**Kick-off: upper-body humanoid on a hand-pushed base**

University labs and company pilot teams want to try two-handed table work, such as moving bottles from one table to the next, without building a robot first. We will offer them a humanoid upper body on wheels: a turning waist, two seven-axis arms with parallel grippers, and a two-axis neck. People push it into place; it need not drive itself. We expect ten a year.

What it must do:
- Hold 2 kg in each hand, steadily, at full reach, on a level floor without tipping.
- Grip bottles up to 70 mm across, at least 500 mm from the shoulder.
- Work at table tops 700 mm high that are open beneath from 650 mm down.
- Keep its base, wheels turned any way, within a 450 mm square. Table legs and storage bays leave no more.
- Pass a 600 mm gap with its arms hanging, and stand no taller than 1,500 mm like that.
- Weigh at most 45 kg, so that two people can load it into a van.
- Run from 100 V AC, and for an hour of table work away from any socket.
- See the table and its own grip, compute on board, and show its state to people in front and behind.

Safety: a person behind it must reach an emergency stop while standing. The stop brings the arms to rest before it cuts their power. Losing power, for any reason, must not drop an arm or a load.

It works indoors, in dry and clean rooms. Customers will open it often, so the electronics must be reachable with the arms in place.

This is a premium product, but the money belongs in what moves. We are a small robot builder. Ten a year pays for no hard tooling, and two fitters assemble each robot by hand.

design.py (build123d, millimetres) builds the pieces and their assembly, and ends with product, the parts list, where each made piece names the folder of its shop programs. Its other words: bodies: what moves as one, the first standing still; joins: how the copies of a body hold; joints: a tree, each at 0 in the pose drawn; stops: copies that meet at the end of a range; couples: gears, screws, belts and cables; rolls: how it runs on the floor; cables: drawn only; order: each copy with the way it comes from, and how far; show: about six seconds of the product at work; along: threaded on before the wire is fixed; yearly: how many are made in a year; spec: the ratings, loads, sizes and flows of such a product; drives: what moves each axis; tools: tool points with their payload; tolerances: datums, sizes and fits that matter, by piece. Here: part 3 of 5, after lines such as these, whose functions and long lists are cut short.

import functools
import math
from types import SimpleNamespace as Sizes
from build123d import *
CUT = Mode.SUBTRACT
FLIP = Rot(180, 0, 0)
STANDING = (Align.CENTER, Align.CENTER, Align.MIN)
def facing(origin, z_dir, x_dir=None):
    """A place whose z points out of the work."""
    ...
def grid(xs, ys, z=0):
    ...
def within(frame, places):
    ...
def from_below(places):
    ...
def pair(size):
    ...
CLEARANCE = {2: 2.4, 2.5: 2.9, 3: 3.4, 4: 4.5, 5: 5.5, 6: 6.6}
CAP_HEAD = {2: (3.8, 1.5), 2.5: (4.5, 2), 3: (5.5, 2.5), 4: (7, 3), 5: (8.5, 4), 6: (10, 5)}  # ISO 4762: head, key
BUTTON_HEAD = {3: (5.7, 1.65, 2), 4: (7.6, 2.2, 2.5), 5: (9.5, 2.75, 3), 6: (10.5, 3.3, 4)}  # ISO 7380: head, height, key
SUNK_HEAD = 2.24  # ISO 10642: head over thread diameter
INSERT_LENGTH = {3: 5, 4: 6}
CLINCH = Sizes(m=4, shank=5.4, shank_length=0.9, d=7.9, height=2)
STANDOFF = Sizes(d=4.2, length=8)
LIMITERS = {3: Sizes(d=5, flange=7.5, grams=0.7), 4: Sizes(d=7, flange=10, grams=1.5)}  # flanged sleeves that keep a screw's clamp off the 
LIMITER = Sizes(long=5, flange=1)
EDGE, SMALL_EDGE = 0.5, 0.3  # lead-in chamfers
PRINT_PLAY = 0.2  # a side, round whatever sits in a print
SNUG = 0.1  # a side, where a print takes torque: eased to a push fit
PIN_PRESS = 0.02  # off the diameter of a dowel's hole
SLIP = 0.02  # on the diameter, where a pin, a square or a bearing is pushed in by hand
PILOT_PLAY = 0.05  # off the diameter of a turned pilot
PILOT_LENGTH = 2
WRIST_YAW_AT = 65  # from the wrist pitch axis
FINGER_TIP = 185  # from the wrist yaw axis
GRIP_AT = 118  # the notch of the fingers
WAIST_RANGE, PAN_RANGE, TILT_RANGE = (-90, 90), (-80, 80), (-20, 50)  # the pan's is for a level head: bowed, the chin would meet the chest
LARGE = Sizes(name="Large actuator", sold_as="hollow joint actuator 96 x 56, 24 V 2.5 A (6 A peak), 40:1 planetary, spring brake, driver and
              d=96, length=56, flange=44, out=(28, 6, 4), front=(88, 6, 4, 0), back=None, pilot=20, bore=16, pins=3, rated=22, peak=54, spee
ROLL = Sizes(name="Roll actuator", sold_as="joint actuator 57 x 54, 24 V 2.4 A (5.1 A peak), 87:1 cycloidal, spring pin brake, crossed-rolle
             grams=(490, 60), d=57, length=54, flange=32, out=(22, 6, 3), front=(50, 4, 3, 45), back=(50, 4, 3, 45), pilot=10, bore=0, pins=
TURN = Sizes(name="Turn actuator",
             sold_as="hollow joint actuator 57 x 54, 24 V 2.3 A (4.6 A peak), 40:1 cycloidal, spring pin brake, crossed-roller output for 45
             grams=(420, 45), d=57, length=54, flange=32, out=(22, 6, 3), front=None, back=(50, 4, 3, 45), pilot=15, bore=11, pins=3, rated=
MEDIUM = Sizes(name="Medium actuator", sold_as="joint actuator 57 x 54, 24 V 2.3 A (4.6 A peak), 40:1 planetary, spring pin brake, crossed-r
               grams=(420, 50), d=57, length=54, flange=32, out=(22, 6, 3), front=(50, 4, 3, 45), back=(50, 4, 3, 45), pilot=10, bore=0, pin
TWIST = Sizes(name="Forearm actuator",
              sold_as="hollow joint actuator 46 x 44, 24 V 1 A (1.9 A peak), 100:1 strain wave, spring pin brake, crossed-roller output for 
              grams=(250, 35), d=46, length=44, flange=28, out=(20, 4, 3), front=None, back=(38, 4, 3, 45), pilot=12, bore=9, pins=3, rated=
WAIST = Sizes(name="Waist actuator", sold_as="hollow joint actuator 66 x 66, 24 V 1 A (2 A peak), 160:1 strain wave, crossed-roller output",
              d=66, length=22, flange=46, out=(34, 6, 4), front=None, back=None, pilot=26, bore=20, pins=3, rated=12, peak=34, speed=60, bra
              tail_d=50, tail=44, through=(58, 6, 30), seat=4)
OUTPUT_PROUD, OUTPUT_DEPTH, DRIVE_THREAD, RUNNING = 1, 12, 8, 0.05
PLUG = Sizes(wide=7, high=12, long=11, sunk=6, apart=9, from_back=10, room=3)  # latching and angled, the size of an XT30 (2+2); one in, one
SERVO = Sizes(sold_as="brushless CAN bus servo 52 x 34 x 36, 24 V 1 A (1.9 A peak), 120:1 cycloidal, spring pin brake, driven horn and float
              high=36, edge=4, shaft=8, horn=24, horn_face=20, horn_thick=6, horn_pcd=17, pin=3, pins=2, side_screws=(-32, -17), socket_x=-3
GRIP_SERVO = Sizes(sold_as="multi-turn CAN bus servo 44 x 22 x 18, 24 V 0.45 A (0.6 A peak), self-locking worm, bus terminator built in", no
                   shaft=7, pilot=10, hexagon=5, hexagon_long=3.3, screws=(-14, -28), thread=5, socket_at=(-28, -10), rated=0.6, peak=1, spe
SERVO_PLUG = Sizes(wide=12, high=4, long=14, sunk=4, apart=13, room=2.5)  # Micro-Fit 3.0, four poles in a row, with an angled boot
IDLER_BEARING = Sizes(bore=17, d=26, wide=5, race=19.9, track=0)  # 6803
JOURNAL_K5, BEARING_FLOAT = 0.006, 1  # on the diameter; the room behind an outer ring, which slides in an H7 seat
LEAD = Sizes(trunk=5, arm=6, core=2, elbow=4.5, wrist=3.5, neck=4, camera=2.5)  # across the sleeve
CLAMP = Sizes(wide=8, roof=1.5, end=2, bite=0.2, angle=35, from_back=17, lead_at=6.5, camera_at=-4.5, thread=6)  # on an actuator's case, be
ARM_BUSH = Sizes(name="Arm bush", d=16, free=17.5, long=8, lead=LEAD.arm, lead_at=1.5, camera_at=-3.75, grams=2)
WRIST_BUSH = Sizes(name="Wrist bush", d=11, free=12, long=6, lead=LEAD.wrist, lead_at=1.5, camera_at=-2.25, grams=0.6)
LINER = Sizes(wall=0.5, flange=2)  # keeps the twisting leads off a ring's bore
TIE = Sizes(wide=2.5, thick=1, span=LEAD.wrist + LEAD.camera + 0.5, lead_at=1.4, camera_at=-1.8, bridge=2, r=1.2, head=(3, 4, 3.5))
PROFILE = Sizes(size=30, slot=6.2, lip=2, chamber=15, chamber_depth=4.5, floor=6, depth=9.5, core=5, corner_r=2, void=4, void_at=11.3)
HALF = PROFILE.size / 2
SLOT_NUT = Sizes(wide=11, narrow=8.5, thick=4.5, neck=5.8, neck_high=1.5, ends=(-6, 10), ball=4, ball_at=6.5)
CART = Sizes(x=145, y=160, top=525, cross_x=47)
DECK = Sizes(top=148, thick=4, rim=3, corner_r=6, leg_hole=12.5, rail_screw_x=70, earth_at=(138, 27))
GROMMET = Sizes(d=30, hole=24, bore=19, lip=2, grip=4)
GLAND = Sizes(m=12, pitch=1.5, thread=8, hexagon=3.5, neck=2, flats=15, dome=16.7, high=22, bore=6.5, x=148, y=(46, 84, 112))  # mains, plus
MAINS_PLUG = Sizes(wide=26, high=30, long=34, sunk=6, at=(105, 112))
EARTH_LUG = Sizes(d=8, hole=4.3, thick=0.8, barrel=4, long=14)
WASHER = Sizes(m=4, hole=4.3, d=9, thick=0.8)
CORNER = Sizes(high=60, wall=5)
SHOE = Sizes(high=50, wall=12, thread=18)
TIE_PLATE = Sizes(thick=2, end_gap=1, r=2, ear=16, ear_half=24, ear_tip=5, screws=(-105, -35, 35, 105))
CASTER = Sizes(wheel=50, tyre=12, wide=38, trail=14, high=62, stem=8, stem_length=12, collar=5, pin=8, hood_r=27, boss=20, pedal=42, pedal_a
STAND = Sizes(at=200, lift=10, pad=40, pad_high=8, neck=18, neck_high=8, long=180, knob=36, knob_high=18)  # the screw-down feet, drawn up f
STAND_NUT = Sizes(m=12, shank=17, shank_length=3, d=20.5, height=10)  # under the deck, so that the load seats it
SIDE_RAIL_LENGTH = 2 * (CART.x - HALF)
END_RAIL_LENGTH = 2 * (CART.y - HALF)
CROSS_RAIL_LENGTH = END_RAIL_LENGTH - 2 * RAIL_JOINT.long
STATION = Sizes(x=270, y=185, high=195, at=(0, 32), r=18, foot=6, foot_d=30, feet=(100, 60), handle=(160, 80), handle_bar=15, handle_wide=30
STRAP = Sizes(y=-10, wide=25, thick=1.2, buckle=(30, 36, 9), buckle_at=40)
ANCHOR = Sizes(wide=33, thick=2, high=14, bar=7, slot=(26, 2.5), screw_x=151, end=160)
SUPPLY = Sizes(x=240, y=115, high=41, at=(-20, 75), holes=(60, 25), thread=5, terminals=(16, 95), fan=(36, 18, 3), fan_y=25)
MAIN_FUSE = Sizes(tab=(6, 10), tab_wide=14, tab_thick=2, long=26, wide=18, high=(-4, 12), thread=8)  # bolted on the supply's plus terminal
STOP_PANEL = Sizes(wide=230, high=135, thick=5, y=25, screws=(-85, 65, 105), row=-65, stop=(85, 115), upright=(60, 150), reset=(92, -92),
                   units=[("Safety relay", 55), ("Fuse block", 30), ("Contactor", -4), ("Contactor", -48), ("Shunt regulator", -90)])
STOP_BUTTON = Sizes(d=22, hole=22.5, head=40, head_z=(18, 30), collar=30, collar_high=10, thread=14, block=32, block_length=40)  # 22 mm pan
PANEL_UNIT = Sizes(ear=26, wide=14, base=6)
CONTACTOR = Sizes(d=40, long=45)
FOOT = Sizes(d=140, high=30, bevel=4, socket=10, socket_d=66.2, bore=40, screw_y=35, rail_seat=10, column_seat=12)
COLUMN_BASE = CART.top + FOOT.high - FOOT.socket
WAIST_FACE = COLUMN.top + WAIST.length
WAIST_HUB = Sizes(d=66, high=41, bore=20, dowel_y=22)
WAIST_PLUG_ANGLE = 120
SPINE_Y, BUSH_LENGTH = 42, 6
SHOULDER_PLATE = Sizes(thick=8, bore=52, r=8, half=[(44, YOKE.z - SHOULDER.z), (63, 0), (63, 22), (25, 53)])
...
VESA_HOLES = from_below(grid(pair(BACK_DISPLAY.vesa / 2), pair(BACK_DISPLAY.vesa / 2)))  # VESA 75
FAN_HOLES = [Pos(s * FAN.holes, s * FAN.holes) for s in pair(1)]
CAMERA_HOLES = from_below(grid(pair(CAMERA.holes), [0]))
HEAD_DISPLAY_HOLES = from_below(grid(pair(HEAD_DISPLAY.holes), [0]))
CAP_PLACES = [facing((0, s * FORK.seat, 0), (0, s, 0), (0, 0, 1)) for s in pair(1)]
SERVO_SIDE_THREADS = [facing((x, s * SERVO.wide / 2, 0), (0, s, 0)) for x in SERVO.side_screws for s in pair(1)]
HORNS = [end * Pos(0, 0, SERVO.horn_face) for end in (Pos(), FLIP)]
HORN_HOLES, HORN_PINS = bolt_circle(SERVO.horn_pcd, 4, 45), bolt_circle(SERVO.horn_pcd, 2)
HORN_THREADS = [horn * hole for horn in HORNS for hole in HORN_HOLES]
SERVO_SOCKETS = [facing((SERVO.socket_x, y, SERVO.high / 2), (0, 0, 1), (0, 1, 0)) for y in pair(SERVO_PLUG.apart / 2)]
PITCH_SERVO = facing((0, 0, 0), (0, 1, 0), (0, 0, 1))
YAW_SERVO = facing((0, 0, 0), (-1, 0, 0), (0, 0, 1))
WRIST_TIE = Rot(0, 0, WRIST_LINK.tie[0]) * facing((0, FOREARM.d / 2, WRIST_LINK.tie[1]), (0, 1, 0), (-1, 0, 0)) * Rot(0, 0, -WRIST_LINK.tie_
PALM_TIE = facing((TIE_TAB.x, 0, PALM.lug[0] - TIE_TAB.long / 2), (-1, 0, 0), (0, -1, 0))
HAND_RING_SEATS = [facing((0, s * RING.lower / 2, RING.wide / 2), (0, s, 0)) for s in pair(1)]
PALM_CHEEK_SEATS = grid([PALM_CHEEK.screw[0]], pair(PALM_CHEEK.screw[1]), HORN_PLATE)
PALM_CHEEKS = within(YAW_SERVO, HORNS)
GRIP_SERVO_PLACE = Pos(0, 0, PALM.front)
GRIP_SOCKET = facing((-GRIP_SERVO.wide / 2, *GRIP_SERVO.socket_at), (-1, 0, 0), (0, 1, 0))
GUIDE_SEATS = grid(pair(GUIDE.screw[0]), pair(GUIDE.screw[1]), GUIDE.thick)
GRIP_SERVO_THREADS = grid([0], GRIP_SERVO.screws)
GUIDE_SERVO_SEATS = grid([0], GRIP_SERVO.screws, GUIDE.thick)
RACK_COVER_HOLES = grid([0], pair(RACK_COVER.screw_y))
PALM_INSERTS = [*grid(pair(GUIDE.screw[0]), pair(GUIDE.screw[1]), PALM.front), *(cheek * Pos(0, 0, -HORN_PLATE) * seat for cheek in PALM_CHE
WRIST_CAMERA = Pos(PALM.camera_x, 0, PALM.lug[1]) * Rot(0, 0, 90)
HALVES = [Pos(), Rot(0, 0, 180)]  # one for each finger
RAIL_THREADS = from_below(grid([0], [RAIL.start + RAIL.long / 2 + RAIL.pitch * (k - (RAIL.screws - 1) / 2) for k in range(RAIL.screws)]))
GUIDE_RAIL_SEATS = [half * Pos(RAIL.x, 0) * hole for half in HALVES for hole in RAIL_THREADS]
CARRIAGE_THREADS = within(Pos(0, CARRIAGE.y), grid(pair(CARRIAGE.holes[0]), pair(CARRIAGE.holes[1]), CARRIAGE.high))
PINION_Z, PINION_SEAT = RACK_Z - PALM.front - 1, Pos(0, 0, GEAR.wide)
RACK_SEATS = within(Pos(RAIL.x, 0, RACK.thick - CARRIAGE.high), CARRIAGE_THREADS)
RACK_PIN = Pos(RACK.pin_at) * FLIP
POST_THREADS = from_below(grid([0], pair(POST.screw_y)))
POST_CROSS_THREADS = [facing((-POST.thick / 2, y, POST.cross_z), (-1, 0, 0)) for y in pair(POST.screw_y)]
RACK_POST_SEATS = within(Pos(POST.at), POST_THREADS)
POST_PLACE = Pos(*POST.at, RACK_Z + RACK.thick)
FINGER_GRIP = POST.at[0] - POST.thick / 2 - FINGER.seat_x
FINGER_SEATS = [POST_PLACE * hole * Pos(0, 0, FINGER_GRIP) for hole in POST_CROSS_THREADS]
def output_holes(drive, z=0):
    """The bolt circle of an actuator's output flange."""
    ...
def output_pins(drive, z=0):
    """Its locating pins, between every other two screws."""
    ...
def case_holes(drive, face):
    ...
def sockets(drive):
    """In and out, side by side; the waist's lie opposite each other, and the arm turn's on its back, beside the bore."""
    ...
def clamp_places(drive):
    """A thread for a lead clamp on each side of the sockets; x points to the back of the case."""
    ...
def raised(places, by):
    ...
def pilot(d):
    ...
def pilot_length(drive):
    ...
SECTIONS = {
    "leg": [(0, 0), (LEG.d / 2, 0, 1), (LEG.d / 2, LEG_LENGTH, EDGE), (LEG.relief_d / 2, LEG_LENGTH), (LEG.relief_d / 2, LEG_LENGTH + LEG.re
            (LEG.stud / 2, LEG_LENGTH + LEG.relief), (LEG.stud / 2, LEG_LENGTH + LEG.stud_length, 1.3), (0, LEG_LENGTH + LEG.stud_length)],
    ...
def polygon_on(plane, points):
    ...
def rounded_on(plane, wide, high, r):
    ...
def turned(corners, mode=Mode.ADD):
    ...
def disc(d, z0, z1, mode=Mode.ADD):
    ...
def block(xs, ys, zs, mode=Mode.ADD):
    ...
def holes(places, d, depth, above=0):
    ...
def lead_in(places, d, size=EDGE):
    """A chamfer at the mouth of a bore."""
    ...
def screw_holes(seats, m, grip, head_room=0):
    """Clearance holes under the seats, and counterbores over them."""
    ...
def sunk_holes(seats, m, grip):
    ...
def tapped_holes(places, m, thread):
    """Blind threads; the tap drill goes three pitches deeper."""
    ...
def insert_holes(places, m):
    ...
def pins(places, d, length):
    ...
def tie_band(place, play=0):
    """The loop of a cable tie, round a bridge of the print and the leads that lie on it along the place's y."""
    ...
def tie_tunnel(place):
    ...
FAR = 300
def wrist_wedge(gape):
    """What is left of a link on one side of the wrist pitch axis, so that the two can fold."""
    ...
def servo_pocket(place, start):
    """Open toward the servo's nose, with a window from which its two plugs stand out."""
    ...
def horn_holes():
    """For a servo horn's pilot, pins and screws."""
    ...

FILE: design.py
def make_wrist_link():
    """A sleeve over the yaw servo and the two wrist cheeks"""
    over_cheeks = SERVO.horn_face + HORN_PLATE + PRINT_PLAY
    with BuildPart() as socket:
        Sphere(FOREARM.ball + FOREARM.play)
        block(pair(FOREARM.d), pair(SERVO.horn_face), pair(FOREARM.d), Mode.INTERSECT)
    with BuildPart() as part:
        extrude(wrist_wedge(WRIST_LINK.gape), FOREARM.d, both=True)
        with Locations(PITCH_SERVO):
            disc(2 * FOREARM.ear, -FOREARM.d, FOREARM.d)
        disc(FOREARM.d, -FOREARM.d, WRIST_LINK.end, Mode.INTERSECT)
        disc(RING.hand_bore - PRINT_PLAY, WRIST_LINK.end, WRIST_LINK.end + RING.wide)
        add(socket.part, mode=CUT)
        with Locations(PITCH_SERVO):
            disc(2 * (FOREARM.ear + FOREARM.play), -over_cheeks, over_cheeks, CUT)
        block(pair(WRIST_CHEEK.half + PRINT_PLAY), pair(over_cheeks), (0, WRIST_YAW_AT), CUT)
        servo_pocket(Pos(0, 0, WRIST_YAW_AT) * YAW_SERVO, -WRIST_YAW_AT)
        for d, face in ((SERVO.horn, SERVO.horn_face), (SERVO.shaft, SERVO.horn_face + pilot_length(SERVO))):
            block(pair(face + PRINT_PLAY), pair(d / 2 + PRINT_PLAY), (0, WRIST_YAW_AT), CUT)  # lets the horns pass
        screw_holes(within(Pos(0, 0, WRIST_LINK.end), HAND_RING_SEATS), 3, RING.lower / 2)
        with Locations((*LEAD_NOTCH.at, WRIST_LINK.end)):
            block((-FAR, LEAD_NOTCH.d / 2), pair(LEAD_NOTCH.d / 2), (0, RING.wide), CUT)
        tie_tunnel(WRIST_TIE)
    return part.part


def make_hand_ring():
    with BuildPart() as part:
        turned(SECTIONS["hand ring"])
        sunk_holes(HAND_RING_SEATS, 3, RING.wide)
        holes([Pos(*LEAD_NOTCH.at, RING.wide)], LEAD_NOTCH.d, RING.wide)
    return part.part


# ---------------------------------------------------------------- gripper, about the wrist yaw axis
WRIST_CAMERA_SEATS = raised(within(WRIST_CAMERA, CAMERA_HOLES), PALM.lug[1] - PALM.lug[0])


@functools.cache
def palm_cheek_outline(grown=0):
    with BuildSketch() as outline:
        Rectangle(PALM_CHEEK.end + grown, 2 * (PALM_CHEEK.half + grown), align=(Align.MIN, Align.CENTER))
        fillet(outline.vertices().group_by(Axis.X)[-1], PALM_CHEEK.corner_r)
        Circle(PALM_CHEEK.half + grown)
    return outline.sketch


def make_palm_cheek():
    """From a horn of the yaw servo to the palm, in whose side it lies flush."""
    outline = palm_cheek_outline()
    with BuildPart() as part:
        extrude(outline, HORN_PLATE)
        horn_holes()
        sunk_holes(PALM_CHEEK_SEATS, 3, HORN_PLATE)
    return part.part


def make_palm():
    corner = Vector(PALM.half, PALM.flank)
    angle = math.atan2(corner.Y, corner.X) - math.acos(PALM.back / corner.length)
    touch = (PALM.back * math.cos(angle), PALM.back * math.sin(angle))
    crown = [(PALM.edge, -PALM.half - 1), (PALM.thick, -PALM.flat), (PALM.thick, PALM.flat), (PALM.edge, PALM.half + 1)]
    lug = [(1 - PALM.thick, PALM.lug_half), (PALM.camera_x + CAMERA.size / 4, PALM.lug_half), (PALM.camera_x - CAMERA.size / 2, CAMERA.size / 2)]
    recess = palm_cheek_outline(PRINT_PLAY)
    with BuildPart() as part:
        with BuildSketch(Plane.YZ) as plan:
            with BuildLine():
                ThreePointArc((-touch[0], touch[1]), (0, -PALM.back), touch)
                Polyline(touch, corner, (PALM.half, PALM.front), (-PALM.half, PALM.front), (-PALM.half, PALM.flank), (-touch[0], touch[1]))
            make_face()
            fillet(plan.vertices().filter_by_position(Axis.Y, PALM.flank - 1, PALM.flank + 1), 2 * PALM.r)
        extrude(amount=PALM.thick + 1, both=True)
        extrude(polygon_on(Plane.XY, [*crown, *((-x, -y) for x, y in crown)]), FAR, both=True, mode=Mode.INTERSECT)
        block(pair(SERVO.horn_face), pair(FAR), (-FAR, PALM.gap_end), CUT)
        with Locations(YAW_SERVO):
            disc(2 * PALM.clear, -SERVO.horn_face, SERVO.horn_face, CUT)
        extrude(polygon_on(Plane.XY.offset(PALM.lug[0]), [*lug, *((x, -y) for x, y in reversed(lug))]), PALM.lug[1] - PALM.lug[0], dir=(0, 0, 1))
        with Locations(*PALM_CHEEKS):
            block((-FAR, 0), pair(PALM_CHEEK.half + PRINT_PLAY), (0, HORN_PLATE + EDGE), CUT)
        for place in PALM_CHEEKS:
            extrude(place * recess, HORN_PLATE + EDGE, dir=Plane(place).z_dir, mode=CUT)
        with Locations(GRIP_SERVO_PLACE):
            block(pair(GRIP_SERVO.wide / 2 + PRINT_PLAY), (-GRIP_SERVO.tail - PRINT_PLAY, GRIP_SERVO.nose + PRINT_PLAY), (-GRIP_SERVO.high - PRINT_PLAY, 0), CUT)
            with Locations(GRIP_SOCKET):
                room = SERVO_PLUG.high / 2 + SERVO_PLUG.room
                block(pair(SERVO_PLUG.wide / 2 + SERVO_PLUG.room), (-room, room + PALM.ramp), (0, PALM.thick), CUT)
        insert_holes(PALM_INSERTS, 3)
        screw_holes(WRIST_CAMERA_SEATS, 2, PALM.lug[1] - PALM.lug[0])
        holes([WRIST_CAMERA], PALM.lead_hole, PALM.lug[1] - PALM.lug[0])
        block((TIE_TAB.x - TIE_TAB.slot, TIE_TAB.x), pair(TIE_TAB.half), PALM.lug, CUT)
        block((TIE_TAB.x, TIE_TAB.x + TIE.bridge), pair(TIE_TAB.half), (PALM.lug[0] - TIE_TAB.long, PALM.lug[0]))
        tie_tunnel(PALM_TIE)
    return part.part

REBATE = (RAIL.x - RAIL.wide / 2, GUIDE.half)


def make_rack_guide():
    """Each ball rail lies against the shoulder of a rebate."""
    with BuildPart() as part:
        extrude(rounded_on(Plane.XY, 2 * GUIDE.half, 2 * PALM.half, GUIDE.r), GUIDE.thick)
        with Locations(*HALVES):
            block(REBATE, pair(PALM.half), (GUIDE.thick - GUIDE.rebate, GUIDE.thick), CUT)
        with BuildSketch():
            Circle(GRIP_SERVO.pilot / 2)
            with Locations(*HALVES), Locations((RACK.pin_at[0], RACK.pin_at[1] + STROKE / 2)):
                SlotOverall(STROKE + RACK.pin, GUIDE.pin_slot, rotation=90)
        extrude(amount=GUIDE.thick, mode=CUT)
        sunk_holes([*GUIDE_SEATS, *GUIDE_RAIL_SEATS], 3, GUIDE.thick)
        screw_holes(GUIDE_SERVO_SEATS, 2, GUIDE.thick)
        holes(RACK_COVER_HOLES, STANDOFF.d, 0, GUIDE.thick)
    return part.part


def make_rack_cover():
    """Keeps fingers out of the teeth; it guides nothing."""
    with BuildPart() as part:
        extrude(rounded_on(Plane.XY, 2 * RACK_COVER.half, 2 * PALM.half, RACK_COVER.r), RACK_COVER.thick)
        holes(RACK_COVER_HOLES, CLEARANCE[3], 0, RACK_COVER.thick)
    return part.part


PRESSURE_ANGLE = math.radians(20)
TOOTH_PITCH = math.pi * GEAR.module


def tooth_gap():
    """One involute gap of the pinion, about +x."""
    base, root, tip = PITCH_RADIUS * math.cos(PRESSURE_ANGLE), PITCH_RADIUS - 1.25 * GEAR.module, PITCH_RADIUS + 1.2 * GEAR.module
    involute = lambda angle: math.tan(angle) - angle
    start = (TOOTH_PITCH / 2 + GEAR.backlash) / (2 * PITCH_RADIUS) - involute(PRESSURE_ANGLE)
    radii = [base + (tip - base) * k / 4 for k in range(5)]
    flank = [Vector(r, 0).rotate(Axis.Z, math.degrees(start + involute(math.acos(base / r)))) for r in radii]
    foot = Vector(root, 0).rotate(Axis.Z, math.degrees(start))
    with BuildSketch() as gap:
        with BuildLine():
            side = [Line(foot, flank[0]), Spline(*flank)]
            mirror(side, Plane.XZ)
            Line(foot, (foot.X, -foot.Y))
            Line(flank[-1], (flank[-1].X, -flank[-1].Y))
        make_face()
    return gap.sketch


def make_pinion():
    gap = tooth_gap()
    with BuildPart() as part:
        disc(2 * (PITCH_RADIUS + GEAR.module), 0, GEAR.wide)
        sunk_holes([PINION_SEAT], 3, GEAR.wide)
        with BuildSketch():
            RegularPolygon(GRIP_SERVO.hexagon / 2, 6, major_radius=False)
            with PolarLocations(0, GEAR.teeth, 180 / GEAR.teeth):
                add(gap)
        extrude(amount=GEAR.wide, both=True, mode=CUT)
    return part.part


RACK_GAPS = [k * TOOTH_PITCH for k in range(RACK.gaps[0], RACK.gaps[1] + 1)]


def make_rack():
    lean, half = math.tan(PRESSURE_ANGLE) * GEAR.module, TOOTH_PITCH / 4 + GEAR.backlash / 2
    root = PITCH_RADIUS + 1.25 * GEAR.module
    gap = polygon_on(Plane.XY, [(RACK.tip, -half - lean), (root, 1.25 * lean - half), (root, half - 1.25 * lean), (RACK.tip, half + lean)])
    with BuildPart() as part:
        with BuildSketch():
            with Locations((RACK.tip, RACK.start)):
                Rectangle(RACK.wide, RACK.end - RACK.start, align=Align.MIN)
            with Locations(*grid([0], RACK_GAPS)):
                add(gap, mode=CUT)
        extrude(amount=RACK.thick)
        screw_holes(RACK_SEATS, 3, RACK.thick)
        sunk_holes(RACK_POST_SEATS, 3, RACK.thick)
        holes([RACK_PIN], RACK.pin - PIN_PRESS, RACK.thick)
    return part.part


def make_finger_post():
    with BuildPart() as part:
        Box(POST.thick, POST.wide, POST.high, align=STANDING)
        tapped_holes(POST_THREADS, 3, POST.thread)
        holes(POST_CROSS_THREADS, 3, POST.thick)
    return part.part


def make_finger():
    sections = [rounded_on(Plane((0, PAD.thick + wide / 2, z)), 2 * half, wide, FINGER.r) for z, wide, half in zip((FINGER.root, FINGER_TIP), FINGER.wide, FINGER.half)]
    long, deep = FINGER.notch
    notch = polygon_on(Plane.YZ, [(PAD.thick, GRIP_AT - long / 2), (PAD.thick + deep, GRIP_AT), (PAD.thick, GRIP_AT + long / 2)])
    with BuildPart() as part:
        loft(sections)
        extrude(notch, FINGER.half[0], both=True, mode=CUT)
        extrude(rounded_on(Plane((*FINGER.pocket_at, FINGER.root)), *FINGER.pocket, FINGER.r), FINGER.pocket_depth, mode=CUT)
        with Locations(*FINGER_SEATS):
            disc(FINGER.boss, -FINGER_GRIP, 0)
        with Locations(POST_PLACE):
            block((-POST.thick / 2, POST.thick / 2 + 2 * SNUG), pair(POST.wide / 2 + SNUG), (0, POST.high + PRINT_PLAY), CUT)
        screw_holes(FINGER_SEATS, 3, 2 * FINGER.half[0], FINGER.half[0])
    return part.part


def pad(span):
    """It tapers with the flat of the finger's inner face."""
    root, tip = FINGER.half
    flank = [(z, root + (tip - root) * (z - FINGER.root) / (FINGER_TIP - FINGER.root) - FINGER.r) for z in span]
    with BuildPart() as part:
        with BuildSketch() as outline:
            Polygon(*((z, -half) for z, half in flank), *reversed(flank), align=None)
            fillet(outline.vertices(), PAD.r)
        extrude(amount=PAD.thick)
    return part.part


def make_root_pad():
    return pad(PAD_SPANS["Root pad"])


def make_finger_pad():
    return pad(PAD_SPANS["Finger pad"])


# ---------------------------------------------------------------- bought units
def make_case(drive):
    with BuildPart() as part:
        turned([(0, -drive.length), (drive.d / 2, -drive.length, EDGE), (drive.d / 2, 0, EDGE), (0, 0)])
        if drive is WAIST:
            disc(WAIST.tail_d, -WAIST.length - WAIST.tail, -WAIST.length)
            screw_holes(WAIST_SEATS, 3, WAIST.length - WAIST.seat)
            holes(WAIST_SEATS, CAP_HEAD[3][0] + EDGE, 0, WAIST.seat)
        if drive is LARGE:
            turned([(0, 0), (pilot(SHOULDER_PLATE.bore), 0), (pilot(SHOULDER_PLATE.bore), LARGE.spigot, EDGE), (0, LARGE.spigot)])
        holes([Pos()], drive.flange + 2 * RUNNING, OUTPUT_DEPTH, OUTPUT_DEPTH)
        if drive.bore:
            holes([Pos()], drive.bore, FAR)
        else:
            holes([Pos(0, 0, -drive.length) * FLIP], IDLER_BEARING.d + 2, BEARING_FLOAT)
        if drive in (TURN, TWIST):
            bush = ARM_BUSH if drive is TURN else WRIST_BUSH
            holes([Pos(0, 0, -drive.length) * FLIP], bush.d, bush.long)
        if drive in (ROLL, MEDIUM):
            holes(clamp_places(drive), 3, CLAMP.thread)
        for face in ("front", "back"):
            if getattr(drive, face):
                holes(case_holes(drive, face), getattr(drive, face)[2], DRIVE_THREAD)
        with Locations(*sockets(drive)):
            Box(PLUG.wide, PLUG.high, 2 * PLUG.sunk, mode=CUT)
    return part.part


def make_output(drive):
    with BuildPart() as part:
        disc(drive.flange, RUNNING - OUTPUT_DEPTH, OUTPUT_PROUD)
        holes([Pos(0, 0, OUTPUT_PROUD)], drive.pilot, pilot_length(drive) + 1)
        lead_in([Pos(0, 0, OUTPUT_PROUD)], drive.pilot, SMALL_EDGE)
        holes(output_holes(drive, OUTPUT_PROUD), drive.out[2], DRIVE_THREAD)
        pins(output_pins(drive, OUTPUT_PROUD), drive.out[2] - SLIP, drive.pins)
        if drive.bore:
            holes([Pos()], drive.bore, FAR)
    return part.part


def make_plug(sizes):
    with BuildPart() as part:
        block(pair(sizes.wide / 2), pair(sizes.high / 2), (-sizes.sunk, sizes.long - sizes.sunk))
    return part.part


def make_servo_case():
    inner = SERVO.horn_face - SERVO.horn_thick
    with BuildPart() as part:
        with BuildSketch():
            Rectangle(SERVO.tail, SERVO.wide, align=(Align.MAX, Align.CENTER))
            Circle(SERVO.nose)
        extrude(amount=SERVO.high / 2, both=True)
        fillet([edge for edge in part.edges().filter_by(Plane.XY) if edge.center().X > -SERVO.tail + 1 and abs(edge.center().Z) > inner], SERVO.edge)
        disc(SERVO.shaft + 2 * RUNNING, -inner, inner, CUT)
        holes(HORNS, SERVO.horn + 2 * RUNNING, SERVO.horn_thick + RUNNING)
        holes(SERVO_SIDE_THREADS, 3, DRIVE_THREAD)
        with Locations(*SERVO_SOCKETS):
            Box(SERVO_PLUG.wide, SERVO_PLUG.high, 2 * SERVO_PLUG.sunk, mode=CUT)
    return part.part


def make_servo_horns():
    with BuildPart() as part:
        disc(SERVO.shaft, -SERVO.horn_face, SERVO.horn_face)
        with Locations(*HORNS):
            disc(SERVO.horn, -SERVO.horn_thick, 0)
        pins(HORNS, SERVO.shaft - PILOT_PLAY, pilot_length(SERVO))
        pins([horn * pin for horn in HORNS for pin in HORN_PINS], SERVO.pin - SLIP, SERVO.pins)
        holes(HORN_THREADS, 3, SERVO.horn_thick)
    return part.part


GRIP_SHAFT_END = Pos(0, 0, PINION_Z + GRIP_SERVO.hexagon_long)


def make_grip_servo_case():
    with BuildPart() as part:
        block(pair(GRIP_SERVO.wide / 2), (-GRIP_SERVO.tail, GRIP_SERVO.nose), (-GRIP_SERVO.high, 0))
        disc(GRIP_SERVO.pilot - PILOT_PLAY, 0, PILOT_LENGTH)
        holes([Pos()], GRIP_SERVO.shaft + 2 * RUNNING, OUTPUT_DEPTH, PILOT_LENGTH)
        holes(GRIP_SERVO_THREADS, 2, GRIP_SERVO.thread)
        with Locations(GRIP_SOCKET):
            Box(SERVO_PLUG.wide, SERVO_PLUG.high, 2 * SERVO_PLUG.sunk, mode=CUT)
    return part.part


def make_grip_servo_shaft():
    with BuildPart() as part:
        disc(GRIP_SERVO.shaft, RUNNING - OUTPUT_DEPTH, PINION_Z)
        with BuildSketch(Plane.XY.offset(PINION_Z)):
            RegularPolygon((GRIP_SERVO.hexagon - GEAR.play) / 2, 6, major_radius=False)
        extrude(amount=GRIP_SERVO.hexagon_long)
        holes([GRIP_SHAFT_END], 3, DRIVE_THREAD)
    return part.part


def rail_section(grown=0):
    deep, low, high = RAIL.groove
    x = RAIL.wide / 2 + grown
    half = [(x, 0), (x, low + grown), (x - deep, low + grown), (x - deep, high - grown), (x, high - grown), (x, RAIL.high + grown)]
    return polygon_on(Plane.XZ.offset(-RAIL.start), [*half, *((-x, z) for x, z in reversed(half))])


def make_ball_rail():
    with BuildPart() as part:
        extrude(rail_section(), RAIL.long, dir=(0, 1, 0))
        holes(RAIL_THREADS, 3, RAIL.thread)
    return part.part


def make_ball_carriage():
    with BuildPart() as part:
        with Locations((0, CARRIAGE.y)):
            block(pair(CARRIAGE.wide / 2), pair(CARRIAGE.long / 2), (CARRIAGE.low, CARRIAGE.high))
        extrude(rail_section(SLIP), RAIL.long, dir=(0, 1, 0), mode=CUT)
        holes(CARRIAGE_THREADS, 3, CARRIAGE.thread)
    return part.part


def make_bearing_ring(bearing, outer):
    gap = RUNNING if outer else 0
    seat, race = (bearing.d if outer else bearing.bore) / 2, bearing.race / 2 + gap
    low, high = bearing.wide / 2 - bearing.track - gap, bearing.wide / 2 + bearing.track + gap
    track = [(race, high), (race + bearing.track, high), (race + bearing.track, low), (race, low)] if bearing.track else []
    with BuildPart() as part:
        turned([(race, 0), (seat, 0, SMALL_EDGE), (seat, bearing.wide, SMALL_EDGE), (race, bearing.wide), *track])
    return part.part


CASTER_AXLE = facing((CASTER.trail, 0, CASTER.wheel / 2 - CASTER.high), (0, 1, 0), (1, 0, 0))


def make_caster_stem():
    with BuildPart() as part:
        disc(CASTER.stem, 0, CASTER.stem_length)
        with BuildSketch():
            RegularPolygon(6.5, 6, major_radius=False)
        extrude(amount=-CASTER.collar)
        disc(CASTER.pin, -CASTER.collar - 20, -CASTER.collar)
    return part.part


def make_caster_hood():
    web = CASTER.wide / 2 - CASTER.tyre - 1
    with BuildPart() as part:
        with Locations(CASTER_AXLE):
            disc(2 * CASTER.hood_r + 4, -CASTER.wide / 2, CASTER.wide / 2)
        block(pair(FAR), pair(FAR), (-FAR, CASTER.wheel / 2 - CASTER.high + 4), CUT)
        disc(CASTER.boss, -CASTER.high / 2, -CASTER.collar - RUNNING)
        with Locations(CASTER_AXLE):
            disc(CASTER.wheel + 3, -CASTER.wide, CASTER.wide, CUT)
            disc(CASTER.wheel + 3 - 8, -web, web)
        block((-CASTER.boss / 2, CASTER.trail), pair(web), (-CASTER.high / 2, -CASTER.collar - 5))
        with Locations(CASTER_AXLE * Rot(0, 0, -CASTER.pedal_at)):
            block((0, CASTER.pedal), pair(2), pair(web))
        holes([CASTER_AXLE], CASTER.pin + 2 * RUNNING, CASTER.wide, CASTER.wide)
        holes([Pos()], CASTER.pin + 2 * RUNNING, CASTER.collar + 20 + RUNNING)
    return part.part


def make_caster_wheel():
    with BuildPart() as part:
        with Locations(Pos(), FLIP):
            disc(CASTER.wheel, CASTER.wide / 2 - CASTER.tyre, CASTER.wide / 2)
        fillet(part.edges().filter_by(GeomType.CIRCLE), 3)
        disc(CASTER.pin, -CASTER.wide / 2, CASTER.wide / 2)
    return part.part


def make_floor_foot():
    neck = STAND.pad_high + STAND.neck_high
    with BuildPart() as part:
        disc(STAND.pad, 0, STAND.pad_high)
        disc(STAND.neck, STAND.pad_high, neck)
        disc(STAND_NUT.m, neck, STAND.long)
    return part.part


def make_foot_knob():
    with BuildPart() as part:
        disc(STAND.knob, 0, STAND.knob_high)
        holes([Pos()], STAND_NUT.m, 0, STAND.knob_high)
    return part.part


def make_power_station():
    with BuildPart() as part:
        block(pair(STATION.x / 2), pair(STATION.y / 2), (STATION.foot, STATION.high))
        fillet(part.edges().filter_by(Axis.Z), STATION.r)
        fillet(part.edges().group_by(Axis.Z)[-1], STATION.r / 2)
        with Locations(*grid(pair(STATION.feet[0]), pair(STATION.feet[1]))):
            disc(STATION.foot_d, 0, STATION.foot)
        with BuildSketch(Plane((0, 0, STATION.high), (0, 1, 0), (1, 0, 0))):
            RectangleRounded(*STATION.handle, STATION.r)
            RectangleRounded(*(size - 2 * STATION.handle_bar for size in STATION.handle), STATION.r / 2, mode=CUT)
        extrude(amount=STATION.handle_wide / 2, both=True)
        with Locations(facing((0, -STATION.y / 2, STATION.high / 2), (0, -1, 0), (1, 0, 0))), GridLocations(0, 10, 1, 7):
            Box(STATION.vents, 4, 6, mode=CUT)
        with Locations(STATION_SOCKET):
            Box(MAINS_PLUG.wide, MAINS_PLUG.high, 2 * MAINS_PLUG.sunk, mode=CUT)
    return part.part


ANCHOR_X = STATION.x / 2 + STRAP.thick


def make_strap_anchor():
    """An angle with a slot for the strap, about the middle of the deck."""
    slot_top = ANCHOR.high - ANCHOR.bar
    with BuildPart() as part:
        block((ANCHOR_X, ANCHOR.end), pair(ANCHOR.wide / 2), (0, ANCHOR.thick))
        block((ANCHOR_X, ANCHOR_X + ANCHOR.thick), pair(ANCHOR.wide / 2), (0, ANCHOR.high))
        block((ANCHOR_X, ANCHOR_X + ANCHOR.thick), pair(ANCHOR.slot[0] / 2), (slot_top - ANCHOR.slot[1], slot_top), CUT)
        screw_holes([ANCHOR_SEAT], 5, ANCHOR.thick)
    return part.part


def make_strap():
    """Drawn tight over the power station, under its handle, and looped round the bar of each anchor."""
    low, bars = ANCHOR.high - ANCHOR.bar - STRAP.thick, [(x, ANCHOR.high - ANCHOR.bar / 2) for x in pair(ANCHOR_X + ANCHOR.thick / 2)]
    with BuildPart() as part:
        with BuildSketch(Plane.XZ):
            RectangleRounded(2 * ANCHOR_X, 2 * (STATION.high + STRAP.thick), STATION.r / 2 + STRAP.thick)
            RectangleRounded(STATION.x, 2 * STATION.high, STATION.r / 2, mode=CUT)
            with Locations((0, low)):
                Rectangle(2 * ANCHOR.end, 2 * FAR, align=(Align.CENTER, Align.MAX), mode=CUT)
            with Locations(*bars):
                Rectangle(ANCHOR.thick + 2 * STRAP.thick, ANCHOR.bar + 2 * STRAP.thick)
                Rectangle(ANCHOR.thick, ANCHOR.bar, mode=CUT)
        extrude(amount=STRAP.wide / 2, both=True)
        with Locations((STRAP.buckle_at, 0, STATION.high)):
            Box(*STRAP.buckle, align=STANDING)
    return part.part


def make_power_supply():
    with BuildPart() as part:
        block(pair(SUPPLY.x / 2), pair(SUPPLY.y / 2), (-SUPPLY.high, 0))
        block((SUPPLY.x / 2 - SUPPLY.terminals[0], SUPPLY.x / 2), pair(SUPPLY.terminals[1] / 2), (-SUPPLY.high, -SUPPLY.high / 2), CUT)
        holes(SUPPLY_HOLES, 4, SUPPLY.thread)
        holes([PLUS_TERMINAL], 5, MAIN_FUSE.thread)
        with BuildSketch(*(facing((-SUPPLY.x / 2, y, -SUPPLY.high / 2), (-1, 0, 0)) for y in pair(SUPPLY.fan_y))):  # the fans' inlets; the air leaves over the terminals
            Circle(SUPPLY.fan[0] / 2)
            Circle(SUPPLY.fan[1] / 2, mode=CUT)
        extrude(amount=-SUPPLY.fan[2], mode=CUT)
    return part.part


def make_main_fuse():
    behind, ahead = MAIN_FUSE.tab
    with BuildPart() as part:
        block((-behind, ahead), pair(MAIN_FUSE.tab_wide / 2), (0, MAIN_FUSE.tab_thick))
        block((ahead, ahead + MAIN_FUSE.long), pair(MAIN_FUSE.wide / 2), MAIN_FUSE.high)
        holes([Pos()], CLEARANCE[5], 0, MAIN_FUSE.tab_thick)
    return part.part


def make_lead_bush(bush):
    with BuildPart() as part:
        turned([(0, -bush.long), (bush.free / 2, -bush.long, 2 * EDGE), (bush.free / 2, 0), (0, 0)])
        holes([Pos(bush.lead_at, 0)], bush.lead, bush.long)
        holes([Pos(bush.camera_at, 0)], LEAD.camera, bush.long)
    return part.part


def make_liner(ring):
    r, end = ring.drive.bore / 2, -ring.top - pilot_length(ring.drive)
    with BuildPart() as part:
        turned([(r - LINER.wall, end), (r, end), (r, 0), (r + LINER.flange, 0), (r + LINER.flange, LINER.wall), (r - LINER.wall, LINER.wall, SMALL_EDGE)])
    return part.part


def make_cable_tie():
    with BuildPart() as part:
        extrude(tie_band(Pos()), TIE.wide / 2, both=True)
        with Locations((TIE.span / 2, 0, LEAD.wrist + TIE.thick)):
            Box(*TIE.head, align=(Align.MIN, Align.CENTER, Align.MAX))
    return part.part


def make_grommet():
    with BuildPart() as part:
        disc(GROMMET.d, -GROMMET.lip, 0)
        disc(GROMMET.hole, 0, GROMMET.grip)
        disc(GROMMET.hole + GROMMET.lip, GROMMET.grip, GROMMET.grip + GROMMET.lip)
        disc(GROMMET.bore, -GROMMET.lip, GROMMET.grip + GROMMET.lip, CUT)
    return part.part


def make_cable_bush():
    with BuildPart() as part:
        turned([(WAIST_HUB.bore / 2, 0, 1), (WAIST.pilot / 2, 0, EDGE), (WAIST.pilot / 2, BUSH_LENGTH), (WAIST_HUB.bore / 2, BUSH_LENGTH, 1)])
    return part.part


def make_reset_button():
    with BuildPart() as part:
        disc(STOP_BUTTON.collar, 0, STOP_BUTTON.collar_high)
        disc(STOP_BUTTON.d, -STOP_BUTTON.thread, STOP_BUTTON.collar_high + 2)
    return part.part


def make_stop_button():
    with BuildPart() as part:
        disc(STOP_BUTTON.head, *STOP_BUTTON.head_z)
        fillet(part.edges().group_by(Axis.Z)[-1], 8)
        disc(STOP_BUTTON.collar, 0, STOP_BUTTON.collar_high)
        disc(STOP_BUTTON.d, -STOP_BUTTON.thread, STOP_BUTTON.head_z[0])
    return part.part


def make_contact_block():
    with BuildPart() as part:
        disc(STOP_BUTTON.block, -STOP_BUTTON.block_length, 0)
        holes([Pos()], STOP_BUTTON.d, STOP_BUTTON.thread)
    return part.part


def panel_foot():
    with BuildPart() as part:
        with BuildSketch():
            SlotCenterToCenter(2 * PANEL_UNIT.ear, PANEL_UNIT.wide, rotation=90)
        extrude(amount=-PANEL_UNIT.base)
        holes(PANEL_UNIT_HOLES, 4, PANEL_UNIT.base)
    return part.part


def make_panel_unit(wide, high, deep):
    with BuildPart() as part:
        add(panel_foot())
        extrude(rounded_on(Plane.XY, wide, high, 2), -deep)
        holes(PANEL_UNIT_HOLES, 4, PANEL_UNIT.base)
    return part.part


def make_contactor():
    with BuildPart() as part:
        add(panel_foot())
        disc(CONTACTOR.d, -CONTACTOR.long, 0)
        with Locations(*grid([0], pair(10))):
            disc(6, -CONTACTOR.long - 8, -CONTACTOR.long)
    return part.part


def make_earth_lug():
    with BuildPart() as part:
        disc(EARTH_LUG.d, 0, EARTH_LUG.thick)
        block((-EARTH_LUG.long, 0), pair(EARTH_LUG.barrel / 2), (0, EARTH_LUG.thick))
        block((-EARTH_LUG.long, -EARTH_LUG.long / 2), pair(EARTH_LUG.barrel / 2), (0, EARTH_LUG.barrel))
        disc(EARTH_LUG.hole, 0, EARTH_LUG.thick, CUT)
    return part.part


def make_gpu_computer():
    with BuildPart() as part:
        block(pair(GPU.wide / 2), pair(GPU.high / 2), (0, 10))
        block(pair(GPU.wide / 2 - 4), (-GPU.high / 2, 18 - GPU.high / 2), (10, 24))
        block(pair(30), (-20, 40), (10, GPU.deep))
        with Locations((0, 10, GPU.deep)):
            with GridLocations(6, 0, 9, 1):
                Box(3, 60, 28, mode=CUT)
            disc(36, -14, 0)
        holes(GPU_HOLES, 3, GPU.thread)
    return part.part


def make_single_board_computer():
    with BuildPart() as part:
        extrude(rounded_on(Plane.XY, SBC.wide, SBC.high, 3), SBC.thick)
        with GridLocations(18, 0, 3, 1):
            block(pair(7.5), (-SBC.high / 2, -SBC.high / 2 + 18), (SBC.thick, 16))
        block(pair(14), (-4, 26), (SBC.thick, 12))
        holes(SBC_HOLES, SBC.hole, 0, SBC.thick)
    return part.part


def make_converter():
    with BuildPart() as part:
        block(pair(CONVERTER.wide / 2 + 1), pair(CONVERTER.high / 2), (0, CONVERTER.base))
        block(pair(CONVERTER.ear - 6), pair(CONVERTER.high / 2), (0, CONVERTER.deep))
        holes(CONVERTER_HOLES, CLEARANCE[4], 0, CONVERTER.base)
    return part.part


def make_back_display():
    with BuildPart() as part:
        extrude(rounded_on(Plane.XY, BACK_DISPLAY.wide, BACK_DISPLAY.high, 6), BACK_DISPLAY.deep)
        with Locations((0, 0, BACK_DISPLAY.deep)):
            Box(BACK_DISPLAY.wide - 18, BACK_DISPLAY.high - 20, 2, mode=CUT)
        holes(VESA_HOLES, 4, BACK_DISPLAY.thread)
    return part.part


def make_fan():
    with BuildPart() as part:
        extrude(rounded_on(Plane.XY, FAN.size, FAN.size, 3), FAN.deep)
        disc(FAN.size - 2, 0, FAN.deep, CUT)
        disc(FAN.size / 2, 0, FAN.deep)
        with PolarLocations(0, 4):
            block((0, FAN.size / 2 - EDGE), pair(1), (0, 2))
        holes(FAN_HOLES, CLEARANCE[3], 0, FAN.deep)
    return part.part


def make_camera():
    with BuildPart() as part:
        extrude(rounded_on(Plane.XY, CAMERA.size, CAMERA.size, 2), CAMERA.deep)
        disc(CAMERA.lens, CAMERA.deep, CAMERA.deep + CAMERA.lens_length)
        holes([Pos(0, 0, CAMERA.deep + CAMERA.lens_length)], CAMERA.lens - 4, 1)
        holes(CAMERA_HOLES, 2, CAMERA.thread + 1)
    return part.part


def make_head_display():
    with BuildPart() as part:
        block(pair(HEAD_DISPLAY.wide / 2), pair(HEAD_DISPLAY.high / 2), (0, HEAD_DISPLAY.deep))
        holes(HEAD_DISPLAY_HOLES, 2, CAMERA.thread + 1)
    return part.part


# ---------------------------------------------------------------- standard parts
def make_screw(kind, m, length):
    tip = min(0.12 * m, 0.6)
    shank = [(0, -length), (m / 2, -length, tip)]
    if kind == "Cap":
        (d, key), top = CAP_HEAD[m], m
        head = [(m / 2, 0), (d / 2, 0), (d / 2, top, m / 10)]
    elif kind == "Button":
        d, top, key = BUTTON_HEAD[m]
        head = [(m / 2, 0), (d / 2, 0), (d / 2, 0.15 * top), (0.45 * d, 0.42 * top), (0.35 * d, 0.76 * top), (0.62 * key, top)]
    else:
        d, top, key = SUNK_HEAD * m, 0, BUTTON_HEAD[m][2]
        head = [(m / 2, (m - d) / 2), (d / 2, 0)]
    with BuildPart() as part:
        turned([*shank, *head, (0, top)])
        with BuildSketch(Plane.XY.offset(top)):
            RegularPolygon(key / 2, 6, major_radius=False)
        extrude(amount=-(0.55 if kind == "Cap" else 0.35) * m, mode=CUT)
    return part.part


def make_insert(m):
    with BuildPart() as part:
        disc(m + 1, -INSERT_LENGTH[m], 0)
        holes([Pos()], m, INSERT_LENGTH[m])
    return part.part


def make_standoff(m, length=STANDOFF.length):
    with BuildPart() as part:
        disc(STANDOFF.d, 0, length)
        holes([Pos()], m, 0, length)
    return part.part


def make_limiter(m):
    with BuildPart() as part:
        disc(LIMITERS[m].d, -LIMITER.long, 0)
        disc(LIMITERS[m].flange, 0, LIMITER.flange)
        holes([Pos()], CLEARANCE[m], LIMITER.long, LIMITER.flange)
    return part.part


def make_washer():
    with BuildPart() as part:
        disc(WASHER.d, 0, WASHER.thick)
        disc(WASHER.hole, 0, WASHER.thick, CUT)
    return part.part


def make_gland():
    nut, bore = GLAND.hexagon + GLAND.neck, GLAND.bore / 2
    with BuildPart() as part:
        turned([(bore, -GLAND.thread), (GLAND.m / 2, -GLAND.thread), (GLAND.m / 2, nut), (GLAND.dome / 2, nut), (GLAND.dome / 2, 0.75 * GLAND.high),
                (GLAND.m / 2, GLAND.high), (bore, GLAND.high)])
        with BuildSketch():
            RegularPolygon(GLAND.flats / 2, 6, major_radius=False)
            Circle(bore, mode=CUT)
        extrude(amount=GLAND.hexagon)
    return part.part


def make_clinch_nut(sizes=CLINCH):
    with BuildPart() as part:
        disc(sizes.d, 0, sizes.height)
        disc(sizes.shank, -sizes.shank_length, 0)
        holes([Pos()], sizes.m, sizes.shank_length, sizes.height)
    return part.part


def make_slot_nut():
    """Its origin is on the profile's face, over the slot along x. The sprung ball bears on the slot's floor and keeps it where it is put."""
    (start, end), top, bottom = SLOT_NUT.ends, -PROFILE.lip, -PROFILE.lip - SLOT_NUT.thick
    half = [(SLOT_NUT.neck / 2, top + SLOT_NUT.neck_high), (SLOT_NUT.neck / 2, top), (SLOT_NUT.wide / 2, top), (SLOT_NUT.wide / 2, top - 3), (SLOT_NUT.narrow / 2, bottom)]
    with BuildPart() as part:
        extrude(polygon_on(Plane.YZ.offset(start), [*half, *((-y, z) for y, z in reversed(half))]), end - start, dir=(1, 0, 0))
        with Locations((SLOT_NUT.ball_at, 0, SLOT_NUT.ball / 2 - PROFILE.depth)):
            Sphere(SLOT_NUT.ball / 2)
        holes([Pos()], 5, PROFILE.depth)
    return part.part


def make_pin(d, length):
    with BuildPart() as part:
        turned([(0, 0), (d / 2, 0, d / 10), (d / 2, length, d / 10), (0, length)])
    return part.part


# ---------------------------------------------------------------- where each copy lies, what it moves with, and when it goes in
PLACES, BODIES, JOINS, GROUPS = {}, {"cart": []}, [], []
JOINTS, DRIVES, COUPLES, STOPS, TOOLS, WHEELS, FRAMES = [], [], [], [], [], [], {}
X, Y, Z = Vector(1, 0, 0), Vector(0, 1, 0), Vector(0, 0, 1)
HERE = Pos()


def way(frame, direction=Z):
    return (frame * Pos(direction)).position - frame.position


def point(frame, *at):
    return (frame * Pos(*at)).position


def listed(vector):
    return [round(v, 5) + 0.0 for v in vector]


def new_copy(piece, body, place):
    PLACES.setdefault(piece, []).append(place)
    name = f"{piece}-{len(PLACES[piece])}"
    BODIES.setdefault(body, []).append(name)
    return name


class Bench:
    """Steps of assembly: a named bench builds a group aside."""

    def __init__(self, name=None):
        self.name, self.steps = name, []

    def step(self, names, towards, travel):
        moves = {"path": [listed(move) for move in towards]} if isinstance(towards, list) else {"from": listed(towards), "travel": travel}
        self.steps.append({"put": names, **(moves if self.steps else {})})

    def put(self, piece, body, place, towards=None, travel=120):
        """One copy, which comes from its own +z unless told otherwise."""
        name = new_copy(piece, body, place)
        self.step([name], way(place) if towards is None else towards, travel)
        return name

    def unit(self, parts, towards, travel=120):
        """The parts of one bought unit, each as (piece, body, place)."""
        names = [new_copy(*part) for part in parts]
        self.step(names, towards, travel)
        return names

    def many(self, piece, body, places, travel, sign=1):
        names, batches = [], {}
        for place in places:
            names.append(new_copy(piece, body, place))
            batches.setdefault(tuple(listed(way(place) * sign)), []).append(names[-1])
        for towards, batch in batches.items():
            self.step(batch, Vector(towards), travel)
        return names

    def screws(self, kind, m, length, body, frame, seats):
        return self.many(f"{kind} screw M{m}x{length}", body, within(frame, seats), length + 4)

    def press(self, piece, host, body, frame, places, sign=1, travel=10):
        JOINS.extend([name, host, "press"] for name in self.many(piece, body, within(frame, places), travel, sign))

    def nuts(self, body, places):
        for place in places:
            self.put("Slot nut", body, place, way(place, X), FAR)

    def add(self, group, towards, travel=150):
        GROUPS.append({"group": group.name, "steps": group.steps})
        self.step(["@" + group.name], towards, travel)

    def actuator(self, drive, case_body, case, output_body, output, towards=None):
        names = self.unit([(f"{drive.name} case", case_body, case), (f"{drive.name} output", output_body, output)], way(case) if towards is None else towards)
        return Sizes(names=names, drive=drive, body=case_body, case=case, sockets=within(case, sockets(drive)), plug="Actuator plug")

    def servo(self, case_body, case, output_body, towards):
        names = self.unit([("Wrist servo case", case_body, case), ("Wrist servo horns", output_body, case)], towards)
        return Sizes(names=names, drive=SERVO, body=case_body, sockets=within(case, SERVO_SOCKETS), plug="Servo plug")

    def plug(self, motor, second=None, order=1):
        for piece, socket in zip([motor.plug, second or motor.plug], motor.sockets[::order]):
            self.press(piece, motor.names[0], motor.body, socket, [HERE], travel=30)

    def clamp(self, piece, lead, motor, side):
        """On that side of an actuator's plugs."""
        motor.clamp = motor.case * clamp_places(motor.drive)[side > 0]
        self.put(piece, motor.body, motor.clamp, travel=20)
        self.screws("Button", 3, round(lead + CLAMP.roof + CLAMP.thread - 2), motor.body, motor.clamp, [Pos(0, 0, lead + CLAMP.roof)])

    def tie(self, host, body, place):
        name = new_copy("Cable tie", body, place)
        self.steps.append({"put": [name], "in_place": "tied"})
        JOINS.append([name, host, "tie"])

    def button(self, kind, body, place, thick):
        """A panel device: its head from outside, its contact block from behind."""
        self.put(f"{kind} button", body, place * Pos(0, 0, thick))
        self.put(f"{kind} contacts", body, place, -way(place))


def hinge(name, on, moves, frame, axis, limits=None, now=0, motor=None, after=None):
    JOINTS.append({"name": name, "type": "hinge", "on": on, "moves": moves, "at": listed(frame.position), "axis": listed(way(frame, axis)),
                   **({"range": [end - now for end in limits]} if limits else {}), **({"after": after} if after else {})})
    if motor:
        drive = motor.drive
        DRIVES.append({"joint": name, "by": motor.names, "rated": drive.rated, "peak": drive.peak, "speed": drive.speed, "brake": drive.brake})


def with_inserts(name, piece, body, place, m, inserts):
    bench = Bench(name)
    bench.host = bench.put(piece, body, place)
    bench.press(f"Insert M{m}", bench.host, body, place, inserts)
    return bench


def with_hubs(name, piece, body, place):
    bench = Bench(name)
    bench.host = bench.put(piece, body, place)
    for seat in within(place, CAP_PLACES):
        JOINS.append([bench.put("Fork hub", body, seat, [way(seat) * -2 * FORK_HUB.thick, way(place) * -2 * FORK.floor]), bench.host, "glue"])
    return bench

def with_nuts(name, piece, body, place, nuts):
    bench = Bench(name)
    bench.put(piece, body, place)
    bench.nuts(body, nuts)
    return bench


def build_cart(line):
    rail_z, shoe_top = CART.top - HALF, DECK.top + SHOE.high
    sides = {"right": HERE, "left": Rot(0, 0, 180)}
    for name, half in sides.items():
        rail = half * facing((-SIDE_RAIL_LENGTH / 2, CART.y, rail_z), X, -Z)
        joints = within(half, [facing((x, CART.y - HALF, rail_z), -Y, X) for x in pair(CART.cross_x)])
        group = with_nuts(f"{name} side rail", "Side rail", "cart", rail, within(half * Pos(0, CART.y, CART.top), grid(TIE_PLATE.screws, [0])))
        if name == "right":
            line.add(group, Y)
        for joint in joints:
            line.put("Rail joint", "cart", joint, -Y)
        if name == "right":
            for k, x in enumerate(pair(CART.cross_x), 1):
                nuts = [facing((x, y, CART.top), Z, Y) for y in pair(FOOT.screw_y)]
                line.add(with_nuts(f"cross rail {k}", "Cross rail", "cart", facing((x, -CROSS_RAIL_LENGTH / 2, rail_z), Y, X), nuts), -Y)
        else:
            line.add(group, -Y)
        line.screws("Cap", 6, 60, "cart", rail, SIDE_RAIL_SEATS)
    corners = [Pos(x * CART.x, y * CART.y, CART.top) * Rot(0, 0, 90 * k) for k, (x, y) in enumerate([(-1, -1), (1, -1), (1, 1), (-1, 1)])]
    for corner in corners:
        line.put("Corner block", "cart", corner)
    panel = facing((CART.x + HALF, STOP_PANEL.y, rail_z), X, Y)
    line.put("End rail", "cart", facing((-CART.x, -END_RAIL_LENGTH / 2, rail_z), Y, X), -X)
    line.add(with_nuts("rear rail", "End rail", "cart", facing((CART.x, -END_RAIL_LENGTH / 2, rail_z), Y, X), within(panel, grid(STOP_PANEL.screws, [0]))), X)
    for corner in corners:
        line.screws("Button", 6, 20, "cart", corner, CORNER_RAIL_SEATS)
    for half in sides.values():
        plate = half * Pos(0, CART.y, CART.top)
        line.put("Tie plate", "cart", plate)
        line.screws("Button", 5, 10, "cart", plate, TIE_RAIL_SEATS)
        line.screws("Button", 4, 8, "cart", plate, TIE_EAR_SEATS)
    for corner in corners:
        x, y, _ = corner.position
        line.put("Post", "cart", Pos(x, y, shoe_top), -Z)
        line.many("Button screw M6x20", "cart", [corner * CORNER_POST_SEAT], 2 * CORNER.high)
        line.put("Post shoe", "cart", Pos(x, y, DECK.top), -Z)
        line.many("Cap screw M6x25", "cart", [Pos(x, y, DECK.top) * SHOE_SEAT], 2 * SHOE.high)

    deck, under = Bench("deck"), Pos(0, 0, DECK.top - DECK.thick)
    plate = deck.put("Deck", "cart", under)
    deck.press("Foot nut", plate, "cart", under, from_below(STAND_PLACES))
    for name, half in sides.items():
        nuts = within(half, from_below(grid(pair(DECK.rail_screw_x), [CART.y], DECK.top)))
        deck.add(with_nuts(f"{name} deck rail", "Deck rail", "cart", half * facing((-SIDE_RAIL_LENGTH / 2, CART.y, DECK.top + HALF), X, Z), nuts), Z)
    deck.screws("Button", 5, 12, "cart", under, DECK_RAIL_SEATS)
    anchors = deck.many("Strap anchor", "cart", within(under, ANCHOR_PLACES), 20)
    deck.screws("Button", 5, 6, "cart", under, [place * ANCHOR_SEAT for place in ANCHOR_PLACES])
    deck.put("Power supply", "cart", under * Pos(*SUPPLY.at), -Z)
    deck.screws("Button", 4, 8, "cart", under, SUPPLY_SEATS)
    deck.put("Earth lug", "cart", under * EARTH_SEAT)
    deck.put("Washer", "cart", under * EARTH_SEAT * Pos(0, 0, EARTH_LUG.thick))
    deck.screws("Button", 4, 6, "cart", under, raised([EARTH_SEAT], EARTH_LUG.thick + WASHER.thick))
    deck.many("Gland", "cart", within(under, GLAND_SEATS), 30)
    terminal = under * Pos(*SUPPLY.at) * PLUS_TERMINAL
    deck.put("Main fuse", "cart", terminal)
    deck.screws("Button", 5, 8, "cart", terminal, [Pos(0, 0, MAIN_FUSE.tab_thick)])
    deck.add(with_inserts("terminal cover", "Terminal cover", "cart", under, 4, TERMINAL_COVER_INSERTS), -Z, 60)
    deck.screws("Button", 4, 10, "cart", under, TERMINAL_COVER_SEATS)
    line.add(deck, -Z)
    for k, post in enumerate(POST_PLACES, 1):
        stem = post * Pos(0, 0, CASTER.high) * Rot(0, 0, -90)
        line.put("Caster leg", "cart", stem, -Z)
        names = line.unit([("Brake caster stem", "cart", stem), ("Brake caster hood", f"caster {k}", stem), ("Brake caster wheel", f"wheel {k}", stem * CASTER_AXLE)], -Z)
        WHEELS.append([f"wheel {k}", names[-1]])
        hinge(f"caster {k}", "cart", f"caster {k}", stem, Z)
        hinge(f"wheel {k}", f"caster {k}", f"wheel {k}", stem * CASTER_AXLE, Z)
    for place in STAND_PLACES:
        foot = line.put("Floor foot", "cart", place * Pos(0, 0, STAND.lift), -Z)
        knob = line.put("Foot knob", "cart", place * Pos(0, 0, STAND.lift + STAND.long - STAND.knob_high))
        JOINS.append([knob, foot, "glue"])
    station = line.put("Power station", "cart", STATION_PLACE, [Z * (ANCHOR.high + STATION.foot), -X * 2 * STATION.x])
    strap = new_copy("Strap", "cart", Pos(0, STRAP.y, DECK.top))
    line.steps.append({"put": [strap], "in_place": "threaded"})
    JOINS.extend([[station, plate, "rests"], *([strap, held, "tie"] for held in (station, *anchors))])
    line.press("Mains plug", station, "cart", STATION_PLACE, [STATION_SOCKET])

    stop = Bench("stop panel")
    stop.put("Stop panel", "cart", panel)
    stop.button("Stop", "cart", panel * Pos(STOP_PANEL.stop), STOP_PANEL.thick)
    stop.button("Reset", "cart", panel * Pos(STOP_PANEL.reset), STOP_PANEL.thick)
    for piece, u in STOP_PANEL.units:
        stop.put(piece, "cart", panel * Pos(u, STOP_PANEL.row), -X)
    stop.screws("Button", 4, 10, "cart", panel, PANEL_UNIT_SEATS)
    line.add(stop, X)
    line.screws("Button", 5, 12, "cart", panel, PANEL_RAIL_SEATS)


def build_column(line):
    column, foot, face = Bench("column"), Pos(0, 0, CART.top), Pos(0, 0, WAIST_FACE)
    column.put("Column foot", "cart", foot)
    column.put("Column", "cart", Pos(0, 0, COLUMN_BASE))
    column.screws("Cap", 4, 16, "cart", foot, FOOT_COLUMN_SEATS)
    waist = FRAMES["waist"] = column.actuator(WAIST, "cart", face * Rot(0, 0, WAIST_PLUG_ANGLE), "torso", face)
    column.screws("Cap", 3, 25, "cart", face, WAIST_SEATS)
    column.plug(waist)
    line.add(column, Z)
    line.screws("Cap", 5, 16, "cart", foot, FOOT_RAIL_SEATS)
    hinge("waist", "cart", "torso", face, Z, WAIST_RANGE, motor=waist)
